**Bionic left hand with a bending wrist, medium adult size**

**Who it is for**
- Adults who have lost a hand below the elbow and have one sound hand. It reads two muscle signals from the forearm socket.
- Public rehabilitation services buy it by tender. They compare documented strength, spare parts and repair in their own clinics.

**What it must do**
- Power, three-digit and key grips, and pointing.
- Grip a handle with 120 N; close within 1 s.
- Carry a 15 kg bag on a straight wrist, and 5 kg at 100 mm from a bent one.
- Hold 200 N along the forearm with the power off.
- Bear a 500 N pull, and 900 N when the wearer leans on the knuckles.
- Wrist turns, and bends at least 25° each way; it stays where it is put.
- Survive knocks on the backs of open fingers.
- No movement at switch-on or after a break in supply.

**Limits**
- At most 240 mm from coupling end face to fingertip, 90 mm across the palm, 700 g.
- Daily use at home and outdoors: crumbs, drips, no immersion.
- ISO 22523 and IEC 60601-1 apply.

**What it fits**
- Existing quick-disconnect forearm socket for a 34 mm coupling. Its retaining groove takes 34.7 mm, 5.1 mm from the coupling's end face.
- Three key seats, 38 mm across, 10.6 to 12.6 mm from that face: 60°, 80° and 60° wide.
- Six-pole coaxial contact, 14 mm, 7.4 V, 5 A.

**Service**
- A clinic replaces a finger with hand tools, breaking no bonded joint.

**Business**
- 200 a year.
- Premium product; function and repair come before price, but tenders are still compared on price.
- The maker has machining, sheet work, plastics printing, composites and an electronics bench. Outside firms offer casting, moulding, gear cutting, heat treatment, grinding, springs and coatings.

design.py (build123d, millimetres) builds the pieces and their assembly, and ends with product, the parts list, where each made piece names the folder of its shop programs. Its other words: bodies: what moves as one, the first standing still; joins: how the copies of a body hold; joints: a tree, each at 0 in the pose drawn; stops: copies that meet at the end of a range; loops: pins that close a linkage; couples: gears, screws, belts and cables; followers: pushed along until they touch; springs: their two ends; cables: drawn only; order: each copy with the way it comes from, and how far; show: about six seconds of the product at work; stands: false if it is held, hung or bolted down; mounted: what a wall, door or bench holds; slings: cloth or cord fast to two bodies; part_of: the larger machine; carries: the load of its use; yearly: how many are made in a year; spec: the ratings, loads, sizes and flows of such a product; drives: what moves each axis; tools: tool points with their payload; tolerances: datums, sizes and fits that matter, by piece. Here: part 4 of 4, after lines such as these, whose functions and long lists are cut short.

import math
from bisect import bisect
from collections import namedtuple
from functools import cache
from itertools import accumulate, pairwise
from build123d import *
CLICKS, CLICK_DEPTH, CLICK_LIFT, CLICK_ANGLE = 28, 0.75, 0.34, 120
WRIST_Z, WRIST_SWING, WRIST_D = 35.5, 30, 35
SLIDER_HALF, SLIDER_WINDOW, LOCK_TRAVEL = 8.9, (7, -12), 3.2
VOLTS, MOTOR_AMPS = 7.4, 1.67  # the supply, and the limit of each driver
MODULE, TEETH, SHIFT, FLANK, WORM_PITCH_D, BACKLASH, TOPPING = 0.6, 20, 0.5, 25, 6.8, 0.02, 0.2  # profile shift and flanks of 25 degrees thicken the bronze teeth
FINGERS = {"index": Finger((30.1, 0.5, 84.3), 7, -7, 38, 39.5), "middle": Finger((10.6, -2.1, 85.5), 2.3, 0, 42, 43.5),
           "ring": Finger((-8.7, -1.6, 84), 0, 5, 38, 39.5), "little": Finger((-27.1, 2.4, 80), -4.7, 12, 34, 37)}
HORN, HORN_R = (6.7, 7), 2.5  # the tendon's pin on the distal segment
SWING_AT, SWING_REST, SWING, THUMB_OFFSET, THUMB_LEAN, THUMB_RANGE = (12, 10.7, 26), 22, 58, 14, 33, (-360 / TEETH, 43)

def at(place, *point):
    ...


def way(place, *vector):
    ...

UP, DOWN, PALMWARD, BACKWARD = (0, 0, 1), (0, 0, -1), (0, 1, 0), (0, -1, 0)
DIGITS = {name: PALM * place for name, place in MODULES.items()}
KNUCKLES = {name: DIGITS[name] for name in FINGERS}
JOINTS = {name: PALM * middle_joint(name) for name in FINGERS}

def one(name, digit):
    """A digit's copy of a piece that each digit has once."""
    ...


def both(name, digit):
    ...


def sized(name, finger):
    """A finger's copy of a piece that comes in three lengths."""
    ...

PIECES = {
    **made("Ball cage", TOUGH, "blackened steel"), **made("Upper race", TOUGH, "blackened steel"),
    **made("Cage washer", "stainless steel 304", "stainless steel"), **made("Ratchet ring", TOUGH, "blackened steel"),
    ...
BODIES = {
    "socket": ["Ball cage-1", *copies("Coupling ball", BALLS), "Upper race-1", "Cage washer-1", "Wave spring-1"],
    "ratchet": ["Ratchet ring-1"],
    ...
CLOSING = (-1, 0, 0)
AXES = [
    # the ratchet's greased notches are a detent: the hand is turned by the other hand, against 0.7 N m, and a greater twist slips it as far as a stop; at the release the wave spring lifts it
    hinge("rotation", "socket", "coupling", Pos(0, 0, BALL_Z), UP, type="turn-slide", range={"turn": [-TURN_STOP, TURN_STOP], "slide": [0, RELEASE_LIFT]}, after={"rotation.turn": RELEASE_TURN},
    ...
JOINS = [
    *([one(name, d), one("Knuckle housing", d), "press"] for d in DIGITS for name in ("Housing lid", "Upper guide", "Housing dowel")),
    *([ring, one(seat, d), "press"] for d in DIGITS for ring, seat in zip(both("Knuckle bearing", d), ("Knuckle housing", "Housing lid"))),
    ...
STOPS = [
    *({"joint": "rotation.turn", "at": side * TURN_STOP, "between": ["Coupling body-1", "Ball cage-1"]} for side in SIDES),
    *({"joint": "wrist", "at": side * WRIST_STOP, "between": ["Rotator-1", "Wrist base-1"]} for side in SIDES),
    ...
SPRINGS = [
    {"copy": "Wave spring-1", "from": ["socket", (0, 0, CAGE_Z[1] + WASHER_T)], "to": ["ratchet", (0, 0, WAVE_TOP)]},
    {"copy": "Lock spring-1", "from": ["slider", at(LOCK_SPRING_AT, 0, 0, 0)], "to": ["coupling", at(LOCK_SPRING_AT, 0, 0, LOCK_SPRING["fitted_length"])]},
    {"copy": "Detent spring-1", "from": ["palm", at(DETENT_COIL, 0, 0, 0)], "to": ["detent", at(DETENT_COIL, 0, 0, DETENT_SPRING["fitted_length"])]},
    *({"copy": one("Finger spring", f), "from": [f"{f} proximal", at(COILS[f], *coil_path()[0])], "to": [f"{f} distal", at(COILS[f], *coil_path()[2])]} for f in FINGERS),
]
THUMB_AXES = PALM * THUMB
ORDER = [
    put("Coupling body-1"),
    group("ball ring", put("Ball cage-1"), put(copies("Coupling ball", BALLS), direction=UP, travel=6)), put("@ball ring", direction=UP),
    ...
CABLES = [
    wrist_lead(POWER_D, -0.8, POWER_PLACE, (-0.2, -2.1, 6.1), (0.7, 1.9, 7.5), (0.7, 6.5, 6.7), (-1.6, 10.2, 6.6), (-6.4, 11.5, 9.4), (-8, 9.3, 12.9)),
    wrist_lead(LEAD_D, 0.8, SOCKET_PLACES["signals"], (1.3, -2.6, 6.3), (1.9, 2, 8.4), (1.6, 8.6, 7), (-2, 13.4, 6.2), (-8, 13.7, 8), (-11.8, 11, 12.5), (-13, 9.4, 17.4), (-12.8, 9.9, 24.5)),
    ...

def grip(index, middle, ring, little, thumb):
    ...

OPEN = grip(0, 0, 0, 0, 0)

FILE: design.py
SHOW = [
    {"move": grip(0, 0, 88, 88, 12), "seconds": 0.8}, {"move": grip(0, 0, 0, 0, THUMB_RANGE[0]), "seconds": 0.8}, {"move": {"thumb swing": SWING, "wrist lock": LOCK_TRAVEL}, "seconds": 0.5},
    {"move": {"wrist": WRIST_SWING, "rotation.turn": 7 * 360 / CLICKS}, "seconds": 0.9}, {"move": {**grip(48, 51, 52, 56, 5), "wrist lock": 0}, "seconds": 0.7}, {"move": {**OPEN, "wrist lock": LOCK_TRAVEL}, "seconds": 0.6},
    {"move": {"wrist": 0, "rotation.turn": 0, "thumb swing": 0}, "seconds": 0.9}, {"move": {**grip(70, 88, 88, 88, 14), "wrist lock": 0}, "seconds": 0.8}, {"move": OPEN, "seconds": 0.8},
]

GRIP_TORQUE, CROOK, PINCH = 1.5, (6, 28), (-3.8, 0, 65)

product = {
    "name": "Myoelectric hand prosthesis", "yearly": 200, "pieces": PIECES, "bodies": BODIES, "joins": JOINS, "joints": AXES, "stops": STOPS, "springs": SPRINGS,
    "loops": [{"between": [f"{f} tendon", f"{f} distal"], "at": at(j, 0, *HORN), "axis": way(j, *CLOSING)} for f, j in JOINTS.items()],
    "couples": [{"follows": f"{d} worm", "drive": d, "ratio": -TEETH, "between": [one("Worm", d), one("Worm wheel", d)]} for d in DIGITS],
    "followers": [{"joint": "ratchet", "between": ["Ratchet ring-1", "Coupling cap-1"], "toward": 1}, {"joint": "detent", "between": ["Detent plate-1", "Thumb carrier-1"], "toward": -1},
                  *({"joint": f"{f} fold", "between": [both("Fork liner", f)[0], both("Drive disc", f)[0]], "toward": -1} for f in FINGERS)],
    # the gaiter folds between palm cover and thumb shell, and is just taut when the opposed thumb is wide open
    "slings": [["Gaiter-1", "palm", "thumb"]],
    # 3.8 mN m rated and 7.7 at the current limit, through 38:1 at 75 % and the worm's 20:1 at 35 %; the brake is the self-locking worm
    "drives": [{"joint": d, "by": [one("Gearmotor", d), one("Gearmotor shaft", d)], "rated": 0.7, "peak": GRIP_TORQUE, "speed": 112, "brake": True} for d in DIGITS],
    # a handle of 15 kg, the straight wrist's rating, lies in the crook of the four fingers, and the worms hold it with the motors off; what the thumb's pad bears in a pinch is an estimate
    "tools": [*({"on": sized("Proximal segment", f), "at": at(m, 0, *CROOK), "payload_kg": 15 / len(FINGERS)} for f, m in KNUCKLES.items()),
              {"on": "Thumb pad-1", "at": at(THUMB_AXES, *PINCH), "payload_kg": 1}],
    "cables": CABLES, "order": ORDER, "show": SHOW,
    # each tip core is clamped to its cover in a jig, where the hinge's bore and both pin holes are reamed through the two; they stay a pair
    "tolerances": {"together": [["Tip core", "Core cover"]]},
    # the closed hand holds 200 N along the forearm
    "carries": [{"on": [sized("Proximal segment", f) for f in FINGERS], "newtons": 200, "way": UP}],
    # the forearm's socket holds the cage by the balls in its fixed groove, and keys the ratchet ring by its lugs
    "stands": False, "mounted": ["Ball cage-1", "Ratchet ring-1"], "part_of": "forearm prosthesis",
    # 500 N on the chassis, the grip of 120 N on the palm, 5 kg at 100 mm from the bent wrist, a digit's share of the grip, and 90 kg on the knuckles, taken at the chassis
    "spec": {"grams": 553, "size": [110, None, 213], "volts": VOLTS,
             "loads": [{"on": "Chassis-1", "newtons": 500, "way": UP}, {"on": "Chassis-1", "newtons": 900, "way": DOWN}, {"on": "Palm cover-1", "newtons": 120, "way": BACKWARD},
                       {"joint": "wrist", "newton_metres": 5}, *({"joint": d, "newton_metres": GRIP_TORQUE} for d in ("middle", "thumb"))]},
}
